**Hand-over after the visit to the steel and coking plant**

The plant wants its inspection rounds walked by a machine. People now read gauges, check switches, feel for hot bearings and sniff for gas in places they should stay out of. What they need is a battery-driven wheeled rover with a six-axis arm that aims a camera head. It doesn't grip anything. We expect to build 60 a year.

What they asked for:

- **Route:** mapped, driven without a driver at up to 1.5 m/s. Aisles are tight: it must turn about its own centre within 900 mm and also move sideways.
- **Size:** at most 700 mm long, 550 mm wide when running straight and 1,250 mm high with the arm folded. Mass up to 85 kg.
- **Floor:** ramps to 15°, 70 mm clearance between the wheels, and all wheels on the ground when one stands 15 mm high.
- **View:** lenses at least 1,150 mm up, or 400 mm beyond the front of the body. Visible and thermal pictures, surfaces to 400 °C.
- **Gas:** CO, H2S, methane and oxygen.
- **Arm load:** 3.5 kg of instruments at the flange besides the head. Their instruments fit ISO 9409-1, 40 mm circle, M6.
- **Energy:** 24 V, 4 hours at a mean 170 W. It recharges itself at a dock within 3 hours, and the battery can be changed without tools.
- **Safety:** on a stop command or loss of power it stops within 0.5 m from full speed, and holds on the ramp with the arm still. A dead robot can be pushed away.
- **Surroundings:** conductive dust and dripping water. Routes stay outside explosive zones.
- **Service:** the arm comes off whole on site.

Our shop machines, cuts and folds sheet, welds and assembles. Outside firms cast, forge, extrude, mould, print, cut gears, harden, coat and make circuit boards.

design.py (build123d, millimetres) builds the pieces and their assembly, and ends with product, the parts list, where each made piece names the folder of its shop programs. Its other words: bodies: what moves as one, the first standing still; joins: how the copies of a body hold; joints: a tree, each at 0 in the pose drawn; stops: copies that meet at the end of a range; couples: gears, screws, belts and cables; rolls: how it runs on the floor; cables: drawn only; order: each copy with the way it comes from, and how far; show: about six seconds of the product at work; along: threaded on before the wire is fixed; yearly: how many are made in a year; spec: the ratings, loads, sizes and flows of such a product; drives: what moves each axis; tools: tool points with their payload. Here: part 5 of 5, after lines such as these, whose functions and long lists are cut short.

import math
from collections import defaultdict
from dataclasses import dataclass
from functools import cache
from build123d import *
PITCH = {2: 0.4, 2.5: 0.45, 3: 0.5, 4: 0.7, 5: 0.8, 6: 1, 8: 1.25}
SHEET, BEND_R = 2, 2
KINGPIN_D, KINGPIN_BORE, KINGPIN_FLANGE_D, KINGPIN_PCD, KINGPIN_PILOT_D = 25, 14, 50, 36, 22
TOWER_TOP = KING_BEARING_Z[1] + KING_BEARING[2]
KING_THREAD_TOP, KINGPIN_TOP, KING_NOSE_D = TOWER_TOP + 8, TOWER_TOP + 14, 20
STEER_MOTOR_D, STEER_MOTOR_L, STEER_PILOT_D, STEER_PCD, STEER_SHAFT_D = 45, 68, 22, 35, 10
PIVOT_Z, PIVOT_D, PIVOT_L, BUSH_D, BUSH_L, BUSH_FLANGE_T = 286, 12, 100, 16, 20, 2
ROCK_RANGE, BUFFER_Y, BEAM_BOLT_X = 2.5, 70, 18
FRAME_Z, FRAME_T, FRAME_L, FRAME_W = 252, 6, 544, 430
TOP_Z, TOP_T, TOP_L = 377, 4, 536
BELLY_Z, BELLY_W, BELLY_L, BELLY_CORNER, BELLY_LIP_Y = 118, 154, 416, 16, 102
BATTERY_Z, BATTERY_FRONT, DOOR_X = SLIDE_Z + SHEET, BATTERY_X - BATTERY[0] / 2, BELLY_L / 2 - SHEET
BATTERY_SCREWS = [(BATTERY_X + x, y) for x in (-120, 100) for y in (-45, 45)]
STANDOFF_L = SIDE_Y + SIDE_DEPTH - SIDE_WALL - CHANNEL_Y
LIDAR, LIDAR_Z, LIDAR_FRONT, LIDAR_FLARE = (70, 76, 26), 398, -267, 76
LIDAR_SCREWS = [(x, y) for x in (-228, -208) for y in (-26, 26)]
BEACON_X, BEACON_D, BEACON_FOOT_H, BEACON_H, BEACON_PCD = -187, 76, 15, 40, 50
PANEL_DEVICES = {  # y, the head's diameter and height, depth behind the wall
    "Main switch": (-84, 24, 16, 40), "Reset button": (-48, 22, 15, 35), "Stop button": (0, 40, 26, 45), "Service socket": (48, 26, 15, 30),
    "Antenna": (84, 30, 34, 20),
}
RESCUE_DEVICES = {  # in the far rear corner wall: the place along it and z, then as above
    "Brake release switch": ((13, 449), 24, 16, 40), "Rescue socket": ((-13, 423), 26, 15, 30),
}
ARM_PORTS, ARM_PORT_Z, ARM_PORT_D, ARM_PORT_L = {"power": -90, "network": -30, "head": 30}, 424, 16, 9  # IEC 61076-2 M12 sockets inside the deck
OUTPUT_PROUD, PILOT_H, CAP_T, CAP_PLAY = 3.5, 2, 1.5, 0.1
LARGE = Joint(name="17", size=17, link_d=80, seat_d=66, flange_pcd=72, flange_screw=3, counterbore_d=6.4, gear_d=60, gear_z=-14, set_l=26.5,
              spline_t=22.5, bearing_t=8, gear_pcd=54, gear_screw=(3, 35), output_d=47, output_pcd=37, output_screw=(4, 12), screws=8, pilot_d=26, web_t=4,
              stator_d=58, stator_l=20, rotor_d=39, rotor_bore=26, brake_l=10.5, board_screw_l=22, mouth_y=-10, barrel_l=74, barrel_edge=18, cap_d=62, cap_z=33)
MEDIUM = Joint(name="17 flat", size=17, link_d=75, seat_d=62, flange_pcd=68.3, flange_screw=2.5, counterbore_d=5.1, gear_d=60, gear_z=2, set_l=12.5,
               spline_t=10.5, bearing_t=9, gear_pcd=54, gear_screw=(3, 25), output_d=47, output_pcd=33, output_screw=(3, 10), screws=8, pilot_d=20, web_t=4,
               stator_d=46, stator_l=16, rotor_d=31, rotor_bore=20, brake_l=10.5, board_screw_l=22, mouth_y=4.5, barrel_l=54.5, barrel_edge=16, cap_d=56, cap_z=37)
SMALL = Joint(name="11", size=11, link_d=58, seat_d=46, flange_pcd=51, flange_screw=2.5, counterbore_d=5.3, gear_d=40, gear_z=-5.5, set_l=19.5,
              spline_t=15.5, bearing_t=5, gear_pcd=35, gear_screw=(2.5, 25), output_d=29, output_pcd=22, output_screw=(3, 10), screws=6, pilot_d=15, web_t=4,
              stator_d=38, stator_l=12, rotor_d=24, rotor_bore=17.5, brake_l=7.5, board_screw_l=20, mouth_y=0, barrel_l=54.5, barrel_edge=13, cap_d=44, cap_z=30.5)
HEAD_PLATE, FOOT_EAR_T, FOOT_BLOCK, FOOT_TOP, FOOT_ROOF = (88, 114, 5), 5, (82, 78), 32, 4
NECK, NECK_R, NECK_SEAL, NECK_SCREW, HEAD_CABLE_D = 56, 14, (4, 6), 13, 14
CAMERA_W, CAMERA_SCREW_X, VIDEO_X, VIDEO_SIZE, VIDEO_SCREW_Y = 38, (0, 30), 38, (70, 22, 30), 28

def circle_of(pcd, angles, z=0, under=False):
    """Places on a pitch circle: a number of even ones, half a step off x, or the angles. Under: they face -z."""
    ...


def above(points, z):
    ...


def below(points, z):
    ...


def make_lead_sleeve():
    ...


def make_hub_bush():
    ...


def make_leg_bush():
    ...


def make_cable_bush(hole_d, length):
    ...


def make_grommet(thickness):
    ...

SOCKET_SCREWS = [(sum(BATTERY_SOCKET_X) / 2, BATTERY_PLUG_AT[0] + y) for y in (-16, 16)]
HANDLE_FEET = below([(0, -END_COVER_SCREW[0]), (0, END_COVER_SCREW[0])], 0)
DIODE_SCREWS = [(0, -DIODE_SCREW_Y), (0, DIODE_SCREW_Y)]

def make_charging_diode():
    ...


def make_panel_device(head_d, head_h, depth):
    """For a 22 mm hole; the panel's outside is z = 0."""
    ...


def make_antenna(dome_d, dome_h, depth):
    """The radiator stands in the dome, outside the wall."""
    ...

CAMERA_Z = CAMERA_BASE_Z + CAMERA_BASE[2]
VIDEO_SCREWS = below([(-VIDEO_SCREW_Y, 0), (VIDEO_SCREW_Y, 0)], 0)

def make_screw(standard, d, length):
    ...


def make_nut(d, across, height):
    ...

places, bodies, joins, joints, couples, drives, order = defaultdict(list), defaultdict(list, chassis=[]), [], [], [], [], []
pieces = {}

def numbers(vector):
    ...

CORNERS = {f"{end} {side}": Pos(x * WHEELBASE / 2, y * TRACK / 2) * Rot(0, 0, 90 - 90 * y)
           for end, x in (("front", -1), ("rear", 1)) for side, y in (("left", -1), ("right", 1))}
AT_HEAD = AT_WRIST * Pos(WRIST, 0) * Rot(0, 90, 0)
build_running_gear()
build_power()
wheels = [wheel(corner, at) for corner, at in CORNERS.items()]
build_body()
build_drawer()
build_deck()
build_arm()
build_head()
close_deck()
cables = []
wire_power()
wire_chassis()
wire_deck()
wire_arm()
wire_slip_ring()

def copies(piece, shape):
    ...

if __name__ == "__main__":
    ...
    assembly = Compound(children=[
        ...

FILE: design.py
        *copies("Brake release switch", make_panel_device(*RESCUE_DEVICES["Brake release switch"][1:])),  # Brake release switch
        *copies("Rescue socket", make_panel_device(*RESCUE_DEVICES["Rescue socket"][1:])),  # Rescue socket
        *copies("Antenna", make_antenna(*PANEL_DEVICES["Antenna"][1:])),  # Antenna
        *copies("Panel nut", make_nut(22, 27, 5)),  # Panel nut
        *copies("Cable grommet 2", make_grommet(SHEET)),  # Cable grommet 2
        *copies("Cable grommet 4", make_grommet(TOP_T)),  # Cable grommet 4
        *copies("Cable grommet 6", make_grommet(FRAME_T)),  # Cable grommet 6
        *copies("Kingpin cable bush", make_cable_bush(KINGPIN_BORE, 8)),  # Kingpin cable bush
        *copies("Leg cable bush", make_leg_bush()),  # Leg cable bush
        *copies("Cable sleeve", make_lead_sleeve()),  # Cable sleeve
        *copies("Charging diode", make_charging_diode()),  # Charging diode
        *copies("Hub cable bush", make_hub_bush()),  # Hub cable bush
        *copies("Head cable bush", make_cable_bush(HEAD_CABLE_D, FOOT_ROOF)),  # Head cable bush
        *copies("Flange cable bush", make_cable_bush(HEAD_CABLE_D, 8)),  # Flange cable bush
        *copies("Button screw M4x6, thread lock", make_screw("ISO7380", 4, 6)),  # Button screw M4x6, thread lock
        *copies("Button screw M4x10, thread lock", make_screw("ISO7380", 4, 10)),  # Button screw M4x10, thread lock

        *copies("Button screw M4x12, thread lock", make_screw("ISO7380", 4, 12)),  # Button screw M4x12, thread lock
        *copies("Button screw M5x10, thread lock", make_screw("ISO7380", 5, 10)),  # Button screw M5x10, thread lock
        *copies("Cap screw M2x8, thread lock", make_screw("ISO4762", 2, 8)),  # Cap screw M2x8, thread lock
        *copies("Cap screw M2x20, thread lock", make_screw("ISO4762", 2, 20)),  # Cap screw M2x20, thread lock
        *copies("Cap screw M2x22, thread lock", make_screw("ISO4762", 2, 22)),  # Cap screw M2x22, thread lock
        *copies("Cap screw M2.5x8, thread lock", make_screw("ISO4762", 2.5, 8)),  # Cap screw M2.5x8, thread lock
        *copies("Cap screw M2.5x25, thread lock", make_screw("ISO4762", 2.5, 25)),  # Cap screw M2.5x25, thread lock
        *copies("Cap screw M3x8, thread lock", make_screw("ISO4762", 3, 8)),  # Cap screw M3x8, thread lock
        *copies("Cap screw M3x10, thread lock", make_screw("ISO4762", 3, 10)),  # Cap screw M3x10, thread lock
        *copies("Cap screw M3x16, thread lock", make_screw("ISO4762", 3, 16)),  # Cap screw M3x16, thread lock
        *copies("Cap screw M3x25, thread lock", make_screw("ISO4762", 3, 25)),  # Cap screw M3x25, thread lock
        *copies("Cap screw M3x35, thread lock", make_screw("ISO4762", 3, 35)),  # Cap screw M3x35, thread lock
        *copies("Cap screw M3x40, thread lock", make_screw("ISO4762", 3, 40)),  # Cap screw M3x40, thread lock
        *copies("Cap screw M4x8, thread lock", make_screw("ISO4762", 4, 8)),  # Cap screw M4x8, thread lock
        *copies("Cap screw M4x10, thread lock", make_screw("ISO4762", 4, 10)),  # Cap screw M4x10, thread lock
        *copies("Cap screw M4x12, thread lock", make_screw("ISO4762", 4, 12)),  # Cap screw M4x12, thread lock
        *copies("Cap screw M4x20, thread lock", make_screw("ISO4762", 4, 20)),  # Cap screw M4x20, thread lock
        *copies("Cap screw M4x30, thread lock", make_screw("ISO4762", 4, 30)),  # Cap screw M4x30, thread lock
        *copies("Cap screw M4x35, thread lock", make_screw("ISO4762", 4, 35)),  # Cap screw M4x35, thread lock
        *copies("Cap screw M5x8, thread lock", make_screw("ISO4762", 5, 8)),  # Cap screw M5x8, thread lock
        *copies("Cap screw M5x10, thread lock", make_screw("ISO4762", 5, 10)),  # Cap screw M5x10, thread lock
        *copies("Cap screw M5x12, thread lock", make_screw("ISO4762", 5, 12)),  # Cap screw M5x12, thread lock
        *copies("Cap screw M5x16, thread lock", make_screw("ISO4762", 5, 16)),  # Cap screw M5x16, thread lock
        *copies("Cap screw M6x10, thread lock", make_screw("ISO4762", 6, 10)),  # Cap screw M6x10, thread lock
        *copies("Cap screw M6x12, thread lock", make_screw("ISO4762", 6, 12)),  # Cap screw M6x12, thread lock
        *copies("Cap screw M6x16, thread lock", make_screw("ISO4762", 6, 16)),  # Cap screw M6x16, thread lock
        *copies("Cap screw M6x20, thread lock", make_screw("ISO4762", 6, 20)),  # Cap screw M6x20, thread lock
        *copies("Cap screw M6x25, thread lock", make_screw("ISO4762", 6, 25)),  # Cap screw M6x25, thread lock
        *copies("Cap screw M6x50, thread lock", make_screw("ISO4762", 6, 50)),  # Cap screw M6x50, thread lock
        *copies("Cap screw M6x60, thread lock", make_screw("ISO4762", 6, 60)),  # Cap screw M6x60, thread lock
        *copies("Countersunk screw M3x6, thread lock", make_screw("ISO10642", 3, 6)),  # Countersunk screw M3x6, thread lock
        *copies("Countersunk screw M3x10, thread lock", make_screw("ISO10642", 3, 10)),  # Countersunk screw M3x10, thread lock
        *copies("Countersunk screw M4x8, thread lock", make_screw("ISO10642", 4, 8)),  # Countersunk screw M4x8, thread lock
    ])


def made(material, finish, **more):
    return {"material": material, "finish": finish, **more}


def bought(name, finish=None, **more):
    return {"bought": name, **({"finish": finish} if finish else {}), **more}


def thread(d, start, end, male=False, pitch=None):
    return {"male": male, "d": d, "pitch": pitch or PITCH[d], "from": numbers(start), "to": numbers(end)}


def tapped(d, depth, spots):
    return [thread(d, at.position, (at * Pos(0, 0, -depth)).position) for at in spots]


def output_threads(j):
    return tapped(j.output_screw[0], j.bearing_t + OUTPUT_PROUD - 2, circle_of(j.output_pcd, j.screws, j.output_z))


REDUCERS = {j: f"strain wave reducer size {j.size}, {cup} cup, 100:1, sealed, with crossed roller output bearing" for j, cup in ((LARGE, "long"), (MEDIUM, "flat"), (SMALL, "long"))}
MOTORS = {LARGE: "frameless brushless motor 58 mm, 24 V 200 W, 0.8 N m", MEDIUM: "frameless brushless motor 46 mm, 24 V 120 W, 0.4 N m",
          SMALL: "frameless brushless motor 38 mm, 24 V 55 W, 0.14 N m"}  # lasting; they give 2.5 times that for seconds
BRAKES = {LARGE: "spring-applied brake 24 V, 0.8 N m", MEDIUM: "spring-applied brake 24 V, 0.4 N m", SMALL: "spring-applied brake 24 V, 0.15 N m"}
ROTOR_BEARINGS = "sealed ball bearing 6702-2RS, 15 x 21 x 4"
HUB_MOTOR = "8 inch hub servo motor with tyre, Hall sensors, encoder and twin-disc spring-applied brake of 14 N m, 24 V 250 W, 8 N m"
GEARMOTOR = "brushless servo 24 V 60 W with planetary gearbox 50:1 and absolute encoder"
KINGPIN_BEARING = "tapered roller bearing 32005, 25 x 47 x 15, greased"
SLIP_RING = "capsule slip ring 7.9 mm with torque arm, six rings of 2 A, one pair for 100 Mbit/s"
ARM_SOCKET_THREADS = [thread(ARM_PORT_D, (0, 0, 0), (0, 0, -ARM_PORT_L), True, 1.5), thread(12, (0, 0, 15), (0, 0, 4), True, 1)]
ARM_PLUG_THREADS = [thread(12, (0, 0, 6), (0, 0, 15), False, 1)]
pieces |= {
    "Frame plate": made("aluminium 6061-T6", "aluminium"),
    "Pivot block": made("aluminium 6061-T6", "aluminium"),
    "Axle beam": made("aluminium 6061-T6", "aluminium"),
    "Bearing tower": made("aluminium 6061-T6", "aluminium"),
    "Tower cap": made("aluminium 6061-T6", "aluminium"),
    "Gear cover": made("aluminium 6061-T6", "aluminium"),
    "Post": made("aluminium 6061-T6", "aluminium"),
    "Arm plate": made("aluminium 6061-T6", "aluminium"),
    "Camera base": made("aluminium 6061-T6", "aluminium"),
    "Arm foot": made("aluminium 6061-T6", "aluminium"),
    "Top plate": made("aluminium 6061-T6", "#b9bac4 paint"),
    "Leg": made("aluminium 6061-T6", "#9b9ca5 paint"),
    "Axle clamp": made("aluminium 6061-T6", "#9b9ca5 paint"),
    "Kingpin": made("alloy steel 42CrMo4", "zinc steel", threads=[thread(24, (0, 0, KING_THREAD_TOP), (0, 0, TOWER_TOP + 2), True, 1.5)]),
    "Steering gear": made("steel C45", "blackened steel"),
    "Steering pinion": made("steel C45", "blackened steel"),
    "Beam spacer": made("aluminium 6061-T6", "aluminium"),
    "Deck rail": made("aluminium 6063-T6", "aluminium"),
    "Belly": made("steel DC01", "#9b9ca5 paint"),
    "Belly end": made("steel DC01", "#9b9ca5 paint"),
    "Battery door": made("steel DC01", "#9b9ca5 paint"),
    "Battery tray": made("aluminium 5052-H32", "aluminium"),
    "Battery guide": made("aluminium 6063-T6", "aluminium"),
    "Splash guard": made("rubber EPDM", "black rubber"),
    "Side channel": made("aluminium 5052-H32", "aluminium"),
    "Skirt bracket": made("aluminium 5052-H32", "aluminium"),
    "End shell": made("aluminium 5052-H32", "#9b9ca5 paint"),
    "Side shell": made("ABS", "#dcdde6 paint"),
    "End cover": made("PA12", "#b9bac4 paint"),
    "Side skirt": made("PA12", "#dcdde6 paint"),
    "Deck tray": made("aluminium 5052-H32", "#f1f0ea paint"),
    "Deck cover": made("aluminium 5052-H32", "#f1f0ea paint"),
    "Deck filler": made("aluminium 5052-H32", "#f1f0ea paint"),
    "Filler post": made("aluminium 6061-T6", "aluminium"),
    "Lidar bracket": made("PA12", "black plastic"),
    "Display window": made("acrylic", "#202020 plastic"),
    "Power board": made("FR4", "green"),
    "Joint driver board": made("FR4", "green"),
    "Arm base": made("aluminium 6061-T6", "#f1f0ea paint"),
    "Button pod": made("PA12", "#f1f0ea paint"),
    "Shoulder": made("aluminium A356", "#f1f0ea paint"),
    "Upper arm": made("aluminium A356", "#f1f0ea paint"),
    "Elbow": made("aluminium A356", "#f1f0ea paint"),
    "Forearm": made("aluminium A356", "#f1f0ea paint"),
    "Wrist": made("aluminium A356", "#f1f0ea paint"),
    "Grip inlay": made("PA12", "#303030 plastic"),
    "Forearm seam band": made("rubber EPDM", "#8a8a88 rubber"),
    "Wrist seam band": made("rubber EPDM", "#3c3c3a rubber"),
    "Output sleeve": made("aluminium 6061-T6", "#f1f0ea paint"),
    "Tool flange": made("aluminium 6061-T6", "#f1f0ea paint"),
    "Head plate": made("aluminium 6061-T6", "#f1f0ea paint"),
    "Head foot": made("aluminium 6061-T6", "#f1f0ea paint"),
    "Neck seal": made("rubber EPDM", "black rubber"),
    "Neck core": made("aluminium 6061-T6", "aluminium"),
    "Head shell": made("PA12", "#f1f0ea paint"),
    "Front mask": made("PA12", "#1c1c1c paint"),
    "Joint housing 17": made("aluminium 6061-T6", "#3c3c3a anodised aluminium"),
    "Rotor shaft 17": made("stainless steel 303", "stainless steel"),
    "Bearing shield 17": made("aluminium 6061-T6", "aluminium"),
    "Cable tube 17": made("stainless steel 303", "stainless steel"),
    "Output hub 17": made("aluminium 6061-T6", "#f1f0ea paint"),
    "Joint cap 17": made("aluminium 6061-T6", "#77776f anodised aluminium"),
    "Joint housing 17 flat": made("aluminium 6061-T6", "#3c3c3a anodised aluminium"),
    "Rotor shaft 17 flat": made("stainless steel 303", "stainless steel"),
    "Bearing shield 17 flat": made("aluminium 6061-T6", "aluminium"),
    "Cable tube 17 flat": made("stainless steel 303", "stainless steel"),
    "Joint cap 17 flat": made("aluminium 6061-T6", "#77776f anodised aluminium"),
    "Joint housing 11": made("aluminium 6061-T6", "#3c3c3a anodised aluminium"),
    "Rotor shaft 11": made("stainless steel 303", "stainless steel"),
    "Bearing shield 11": made("aluminium 6061-T6", "aluminium"),
    "Cable tube 11": made("stainless steel 303", "stainless steel"),
    "Output hub 11": made("aluminium 6061-T6", "#f1f0ea paint"),
    "Joint cap 11": made("aluminium 6061-T6", "#77776f anodised aluminium"),
    "Circular spline 17": bought(REDUCERS[LARGE], "steel", grams=170),
    "Flexspline 17": bought(REDUCERS[LARGE], "steel", grams=22),
    "Wave generator 17": bought(REDUCERS[LARGE], "steel", grams=44),
    "Crossed roller outer ring 17": bought(REDUCERS[LARGE], "steel", grams=60),
    "Crossed roller inner ring 17": bought(REDUCERS[LARGE], "steel", grams=104, threads=output_threads(LARGE)),
    "Stator 17": bought(MOTORS[LARGE], "copper", grams=190),
    "Rotor 17": bought(MOTORS[LARGE], "steel", grams=80),
    "Brake 17": bought(BRAKES[LARGE], "blackened steel", grams=85),
    "Brake disc 17": bought(BRAKES[LARGE], "steel", grams=6),
    "Reducer O-ring 17": bought("ORING 60x1"),
    "Circular spline 17 flat": bought(REDUCERS[MEDIUM], "steel", grams=110),
    "Flexspline 17 flat": bought(REDUCERS[MEDIUM], "steel", grams=14),
    "Wave generator 17 flat": bought(REDUCERS[MEDIUM], "steel", grams=44),
    "Crossed roller outer ring 17 flat": bought(REDUCERS[MEDIUM], "steel", grams=68),
    "Crossed roller inner ring 17 flat": bought(REDUCERS[MEDIUM], "steel", grams=120, threads=output_threads(MEDIUM)),
    "Stator 17 flat": bought(MOTORS[MEDIUM], "copper", grams=95),
    "Rotor 17 flat": bought(MOTORS[MEDIUM], "steel", grams=42),
    "Brake 17 flat": bought(BRAKES[MEDIUM], "blackened steel", grams=75),
    "Brake disc 17 flat": bought(BRAKES[MEDIUM], "steel", grams=6),
    "Circular spline 11": bought(REDUCERS[SMALL], "steel", grams=52),
    "Flexspline 11": bought(REDUCERS[SMALL], "steel", grams=9),
    "Wave generator 11": bought(REDUCERS[SMALL], "steel", grams=15),
    "Crossed roller outer ring 11": bought(REDUCERS[SMALL], "steel", grams=20),
    "Crossed roller inner ring 11": bought(REDUCERS[SMALL], "steel", grams=24, threads=output_threads(SMALL)),
    "Stator 11": bought(MOTORS[SMALL], "copper", grams=52),
    "Rotor 11": bought(MOTORS[SMALL], "steel", grams=15),
    "Brake 11": bought(BRAKES[SMALL], "blackened steel", grams=30),
    "Brake disc 11": bought(BRAKES[SMALL], "steel", grams=6),
    "Reducer O-ring 11": bought("ORING 40x1"),
    "Seam seal 17": bought("rotary shaft seal with dust lip 60 x 67 x 4, NBR", "black rubber", grams=4, material="rubber NBR"),
    "Seam seal 11": bought("rotary shaft seal with dust lip 40 x 47 x 4, NBR", "black rubber", grams=2.7, material="rubber NBR"),
    "Input seal": bought("rotary shaft lip seal 10 x 14 x 3, FKM", "black rubber", grams=0.4, material="rubber FKM"),
    "Rotor bearing outer ring": bought(ROTOR_BEARINGS, "steel", grams=2, material="bearing steel 100Cr6"),
    "Rotor bearing inner ring": bought(ROTOR_BEARINGS, "steel", grams=1.5, material="bearing steel 100Cr6"),
    "Wave washer": bought("bearing preload wave washer 18.2 x 20.8, free height 1.2", "steel", grams=0.3, material="spring steel", flexible=True),  # drawn flat, at its fitted height
    "Motor encoder ring": bought("inductive encoder rotor, outer track, 29 mm, bore 13", "green", grams=3),
    "Output encoder ring": bought("inductive encoder rotor, inner track, 20 mm, bore 10", "green", grams=1.5),
    "Encoder reader": bought("dual inductive absolute encoder reader on three brass posts, with SlimStack 54722 socket, 3.3 V, SPI, gap 1 +-0.5", "green", grams=4),
    "Slip ring case": bought(SLIP_RING, "stainless steel", grams=2),
    "Slip ring rotor": bought(SLIP_RING, "black plastic", grams=1),
    "Motor lead bush": bought("silicone cable bush 5.4 x 6.3 x 3", "black rubber", grams=0.1, material="silicone"),
    "Controller spacer": bought("spacer sleeve 3.2 x 6 x 30", "aluminium", grams=1.6, material="aluminium 6061-T6"),
    "Power board spacer": bought("spacer sleeve 3.2 x 6 x 8", "aluminium", grams=0.5, material="aluminium 6061-T6"),
    "Arm controller": bought("embedded motion controller module with CAN and Ethernet, 24 V 5 W", "#30343a plastic", grams=70),
    "Arm power socket": bought("M12 panel socket, L-coded, 4 poles of 16 A, with leads", "nickel", grams=22, threads=ARM_SOCKET_THREADS),
    "Arm network socket": bought("M12 panel socket, D-coded, for Ethernet, with lead", "nickel", grams=20, threads=ARM_SOCKET_THREADS),
    "Arm head socket": bought("M12 panel socket for single-pair Ethernet with power, crimp contacts", "nickel", grams=20, threads=ARM_SOCKET_THREADS),
    "Arm power plug": bought("angled M12 plug, L-coded, 4 poles of 16 A", "black plastic", grams=18, threads=ARM_PLUG_THREADS),
    "Arm network plug": bought("angled M12 plug, D-coded, for Ethernet", "black plastic", grams=16, threads=ARM_PLUG_THREADS),
    "Arm head plug": bought("angled M12 plug for single-pair Ethernet with power", "black plastic", grams=16, threads=ARM_PLUG_THREADS),
    "Power button": bought("flat push button 16 mm, 24 V", "black plastic", grams=6),
    "Tool socket": bought("M8 panel socket, 6 poles, with cap", "#a8a8a8 plastic", grams=8, threads=[thread(8, (0, 0, 0), (0, 0, -9), True, 1)]),
    "Teach button": bought("flat push button 8 mm, 24 V", "#77777a plastic", grams=3, threads=[thread(8, (0, 0, 0), (0, 0, -9), True, 1)]),
    "Flange dowel": bought("ISO2338 6x12"),
    "Head dowel": bought("ISO2338 4x8"),
    "Head cable coupling": bought("latching in-line coupling for single-pair Ethernet, in a self-adhesive holder", "black plastic", grams=3),
    "Zoom camera": bought("2 MP zoom block camera, 12 V 4 W", "black plastic", grams=230, threads=tapped(3, 6, below([(x, 0) for x in CAMERA_SCREW_X], CAMERA_Z))),
    "Thermal camera": bought("thermal camera core 384 x 288, -20 to 500 C, 12 V 2 W", "black plastic", grams=120, threads=tapped(3, 6, below([(x, 0) for x in CAMERA_SCREW_X], CAMERA_Z))),
    "Video encoder": bought("two-channel network video encoder on heat sink, 24 V in, 12 V out, 4 W", "aluminium", grams=80, threads=tapped(3, 8, VIDEO_SCREWS)),
    "Camera window": bought("coated tempered glass window 42 x 3", "#0c0c10 glass", grams=10, material="glass"),
    "Thermal window": bought("coated germanium window 42 x 3", "#0c0c10 glass", grams=22, material="glass"),
    "Breather vent": bought("bond-in membrane vent, 6 mm", "#6a6a6a plastic", grams=0.3),
    "Mask screw": bought("TAPPING 2.9x9.5"),
    "Hub motor stator": bought(HUB_MOTOR, "steel", grams=1900),
    "Hub motor rotor": bought(HUB_MOTOR, "#3a3a38 paint", grams=1750),
    "Tyre": bought(HUB_MOTOR, "black rubber", grams=650, material="rubber"),
    "Hub brake": bought(HUB_MOTOR, "blackened steel", grams=470),
    "Hub brake disc": bought(HUB_MOTOR, "steel", grams=38),
    "Steering gearmotor": bought(GEARMOTOR, "blackened steel", grams=480, threads=tapped(4, 8, circle_of(STEER_PCD, 4, under=True))),
    "Steering gearmotor shaft": bought(GEARMOTOR, "steel", grams=24),
    "Pinion clip": bought("DIN6799 8"),
    "Kingpin bearing outer ring": bought(KINGPIN_BEARING, "steel", grams=75, material="bearing steel 100Cr6"),
    "Kingpin bearing inner ring": bought(KINGPIN_BEARING, "steel", grams=40, material="bearing steel 100Cr6"),
    "Kingpin dowel": bought("ISO2338 5x12"),
    "Pivot block dowel": bought("ISO2338 6x12"),
    "Kingpin locknut": bought("slotted shaft locknut M24x1.5, self-locking", "steel", grams=28, threads=[thread(24, (0, 0, 7), (0, 0, 0), False, 1.5)]),
    "Kingpin lip seal": bought("rotary shaft lip seal 50 x 58 x 4, NBR", "black rubber", grams=5, material="rubber NBR"),
    "Tower cap seal": bought("rotary shaft seal with dust lip 20 x 26 x 4, NBR", "black rubber", grams=1.2, material="rubber NBR"),
    "Steering stop pin": bought("hardened dowel pin ISO 8734 6 x 35, martensitic stainless", "stainless steel", grams=7.7, material="stainless steel 420"),  # m6, drawn at its nominal size
    "Pivot bush": bought("flanged bronze bush 12 x 16 x 22", "bronze", grams=18, material="sintered bronze"),
    "Pivot bolt": bought("shoulder bolt ISO 7379 12 x 100, M10", "blackened steel", grams=112, threads=[thread(10, (0, 0, -PIVOT_L), (0, 0, -PIVOT_L - 16), True, 1.5)]),
    "Pivot washer": bought("ISO7089 M10"),
    "Pivot nut": bought("ISO7040 M10"),
    "Rocker buffer": bought("polyurethane buffer 25 mm, 90 Shore A, with M6 stud", "black rubber", grams=12, material="TPU", threads=[thread(6, (0, 0, 0), (0, 0, -FRAME_T), True)]),
    "Clinch nut M4": bought("CLINCH M4"),
    "Shell standoff": bought("bonding standoff M4 x 16 on a 22 mm base", "zinc steel", grams=8, threads=tapped(4, STANDOFF_L - 4, [Pos(0, 0, STANDOFF_L)])),
    "Slot nut": bought("slot nut M5 with spring ball, for 20 mm profile", "zinc steel", grams=3, threads=tapped(5, 4, [Pos(0, 0, 4)])),
    "Battery": bought("LiFePO4 battery 24 V 30 Ah with 100 A protection board that reports charge, current and temperature by CAN, thermistor, 80 A fuse, fused 15 A auxiliary pole and drawer plug", "#2a4a8a paint", grams=7200, threads=tapped(5, 10, below(BATTERY_SCREWS, BATTERY_Z))),
    "Battery socket": bought("floating drawer socket, two poles of 120 A, one of 20 A and a shielded pair for CAN", "black plastic", grams=120, threads=tapped(5, 12, below(SOCKET_SCREWS, BELLY_Z + SHEET))),
    "Battery handle": bought("bow handle of 8 mm bar, 96 mm between its M4 holes", "stainless steel", grams=90, threads=tapped(4, 12, HANDLE_FEET)),
    "Thumb screw": bought("knurled thumb screw DIN 464 M5 x 12", "stainless steel", grams=16, threads=[thread(5, (0, 0, 0), (0, 0, -12), True)]),
    "Charging block": bought("docking contact block, two poles, 30 V 15 A", "black plastic", grams=35),
    "Charging contact": bought("docking contact block, two poles, 30 V 15 A", "brass", grams=7),
    "Corner motor driver": bought("sealed two-channel brushless servo driver with brake output, brake release input and torque-off input, 24 V 20 A in, 30 A and 8 A peak out, CAN", "#24272c paint", grams=260),
    "Contactor": bought("sealed DC contactor 100 A with mirror contact, coil 24 V with suppressor", "black plastic", grams=190),
    "Brake chopper": bought("potted brake chopper with resistor, 24 V, sets in at 30 V, 100 W lasting on a plate, 600 W peak", "aluminium", grams=150),
    "Converter": bought("potted DC converter 24 V to 12 V 10 A", "aluminium", grams=110),
    "Computer": bought("fanless industrial computer with CAN and gyroscope, 12 V 35 W", "#3a3d42 paint", grams=1300),
    "Network switch": bought("Ethernet switch with Wi-Fi client and powered ports, one of them single-pair, 12 V 6 W", "#2c4a70 paint", grams=230),
    "Safety relay": bought("two-channel safety relay with reset, feedback loop and timed outputs, 24 V 6 A", "#d8b820 plastic", grams=150),
    "Gas sensor module": bought("four-gas sensor module (CO, H2S, CH4, O2), 12 V 2 W", "#30343a plastic", grams=220),
    "Speaker": bought("boxed speaker with amplifier, 12 V 5 W", "black plastic", grams=160),
    "Cover socket": bought("connector block with two latching plugs, 10 A, with Ethernet and coaxial contacts", "#77777a plastic", grams=70),
    "Seam sealant left": bought("polyurethane seam sealant, white", "#f1f0ea rubber", grams=6, material="rubber"),
    "Seam sealant right": bought("polyurethane seam sealant, white, from the same cartridge", "#f1f0ea rubber", grams=6, material="rubber"),
    "Corner foam": bought("self-adhesive closed-cell foam tape 8 x 3, cut to length", "#d8d8d4 rubber", grams=0.3, material="foam"),
    "Filler seal": bought("self-adhesive EPDM edge seal 2 x 2.4, light grey, cut to 700 mm", "#d8d8d4 rubber", grams=3.5, material="rubber EPDM"),
    "Arm seal": bought("self-adhesive EPDM edge seal 2 x 2.4, light grey, cut to 130 mm", "#d8d8d4 rubber", grams=0.7, material="rubber EPDM"),
    "Grille membrane": bought("self-adhesive waterproof membrane that passes sound and gas, 56 mm", "black plastic", grams=0.5),
    "Lidar": bought("forward-looking solid-state 3D lidar, 12 V 8 W", "black plastic", grams=260, threads=tapped(4, 11, below(LIDAR_SCREWS, LIDAR_Z))),
    "Lidar window": bought("forward-looking solid-state 3D lidar, 12 V 8 W", "#2f9c9c plastic", grams=5),
    "Beacon foot": bought("LED beacon, red, 12 V 3 W", "black plastic", grams=70, threads=tapped(4, 9, circle_of(BEACON_PCD, 3, under=True))),
    "Beacon lens": bought("LED beacon, red, 12 V 3 W", "#ee1c1c plastic", grams=25),
    "Display": bought("OLED status display module, 12 V 1 W", "black plastic", grams=30),
    "Marker lamp": bought("LED marker lamp with three red bars, 12 V 1 W", "#d42a2a plastic", grams=16),
    "Status lamp": bought("flush LED status lamp with opal lens, 20 mm, 12 V 0.3 W", "#e6e4ea plastic", grams=6),
    "Light bar": bought("LED light bar, 24 V 3 W", "#77787f plastic", grams=35),
    "Stop button": bought("emergency stop button 22 mm, 40 mm head, two NC contacts", "red plastic", grams=45, threads=[thread(22, (0, 0, 0), (0, 0, -12), True, 1.5)]),
    "Reset button": bought("push button 22 mm, one NO contact, 24 V", "#2c5aa0 plastic", grams=25, threads=[thread(22, (0, 0, 0), (0, 0, -12), True, 1.5)]),
    "Main switch": bought("key switch 22 mm, 24 V 10 A", "black plastic", grams=45, threads=[thread(22, (0, 0, 0), (0, 0, -12), True, 1.5)]),
    "Service socket": bought("panel socket 22 mm, Ethernet and USB, with cap", "black plastic", grams=25, threads=[thread(22, (0, 0, 0), (0, 0, -12), True, 1.5)]),
    "Brake release switch": bought("key selector 22 mm, wheels - run - arm, with spring return from wheels to run and a contact that is closed at run only, 24 V 6 A", "black plastic", grams=55, threads=[thread(22, (0, 0, 0), (0, 0, -12), True, 1.5)]),
    "Rescue socket": bought("two-pole panel inlet 22 mm, 24 V 5 A, with cap", "black plastic", grams=22, threads=[thread(22, (0, 0, 0), (0, 0, -12), True, 1.5)]),
    "Antenna": bought("panel-mount Wi-Fi antenna under a plastic dome, 22 mm", "black plastic", grams=20, threads=[thread(22, (0, 0, 0), (0, 0, -12), True, 1.5)]),
    "Panel nut": bought("panel nut M22x1.5", "black plastic", grams=2, threads=[thread(22, (0, 0, 5), (0, 0, 0), False, 1.5)]),
    "Cable grommet 2": bought("open rubber grommet for a 30 mm hole in 2 mm, bore 24", "black rubber", grams=4, material="rubber EPDM"),
    "Cable grommet 4": bought("open rubber grommet for a 30 mm hole in 4 mm, bore 24", "black rubber", grams=5, material="rubber EPDM"),
    "Cable grommet 6": bought("open rubber grommet for a 30 mm hole in 6 mm, bore 24", "black rubber", grams=6, material="rubber EPDM"),
    "Kingpin cable bush": bought("push-in rubber cable bush for a 14 mm hole, bore 10, 8 long", "black rubber", grams=1.2, material="rubber EPDM"),
    "Leg cable bush": bought("slit rubber cable insert 8 x 8 for a 6 mm lead", "black rubber", grams=0.5, material="rubber EPDM"),
    "Cable sleeve": bought("silicone cable sleeve, bore 9, cut to 10 mm", "black rubber", grams=0.1, material="silicone"),
    "Charging diode": bought("ideal-diode module 40 V 20 A", "aluminium", grams=45, threads=tapped(4, 8, above(DIODE_SCREWS, 0))),
    "Hub cable bush": bought("push-in rubber cable bush for a 15 mm hole, bore 11", "black rubber", grams=0.3, material="rubber EPDM"),
    "Head cable bush": bought("push-in rubber cable bush for a 14 mm hole, bore 10, 4 long", "black rubber", grams=0.8, material="rubber EPDM"),
    "Flange cable bush": bought("push-in rubber cable bush for a 14 mm hole, bore 10, 8 long", "black rubber", grams=1.2, material="rubber EPDM"),
}
for name, piece in pieces.items():
    if "bought" not in piece:
        piece["folder"] = name.lower().replace(" ", "_")


def steer(*angles):
    return {f"{corner} steering": angle for corner, angle in zip(CORNERS, angles)}


product = {
    "name": "KMD six-axis inspection robot: wheeled rover with camera arm",
    "yearly": 60,
    "pieces": pieces,
    "bodies": bodies,
    "joins": joins,
    "joints": joints,
    "couples": couples,
    "drives": drives,
    "stops": [{"joint": "rocker", "at": ROCK_RANGE, "between": ["Axle beam-1", "Rocker buffer-1"]},
              {"joint": "rocker", "at": -ROCK_RANGE, "between": ["Axle beam-1", "Rocker buffer-2"]}],
    "rolls": {"along": [-1, 0, 0], "wheels": wheels},
    "tools": [{"on": "Tool flange-1", "at": numbers(AT_HEAD.position), "payload_kg": 3.5}],  # the arm's 5 kg, less the 1.5 kg head, which is drawn
    "cables": cables,
    "order": order,
    "show": [
        {"move": {"roll": 400}, "seconds": 1.2},
        {"move": {"J2": -47, "J3": 82, "J5": -35, **steer(-43, 43, 43, -43)}, "seconds": 1.4},
        {"move": {"J1": 95, "J4": 25, "J5": -50, "J6": -40}, "seconds": 1.4},
        {"move": {"J1": -85, "J4": -25, "J5": -25, "J6": 60, **steer(90, 90, 90, 90)}, "seconds": 1.8},
        {"move": {"J1": 0, "J2": 0, "J3": 0, "J4": 0, "J5": 0, "J6": 0, **steer(0, 0, 0, 0)}, "seconds": 1.4},
    ],
    "spec": {"grams": 75000, "volts": 24, "watts": 170, "run_hours": 4},  # mass, mean draw and run time are estimates
}
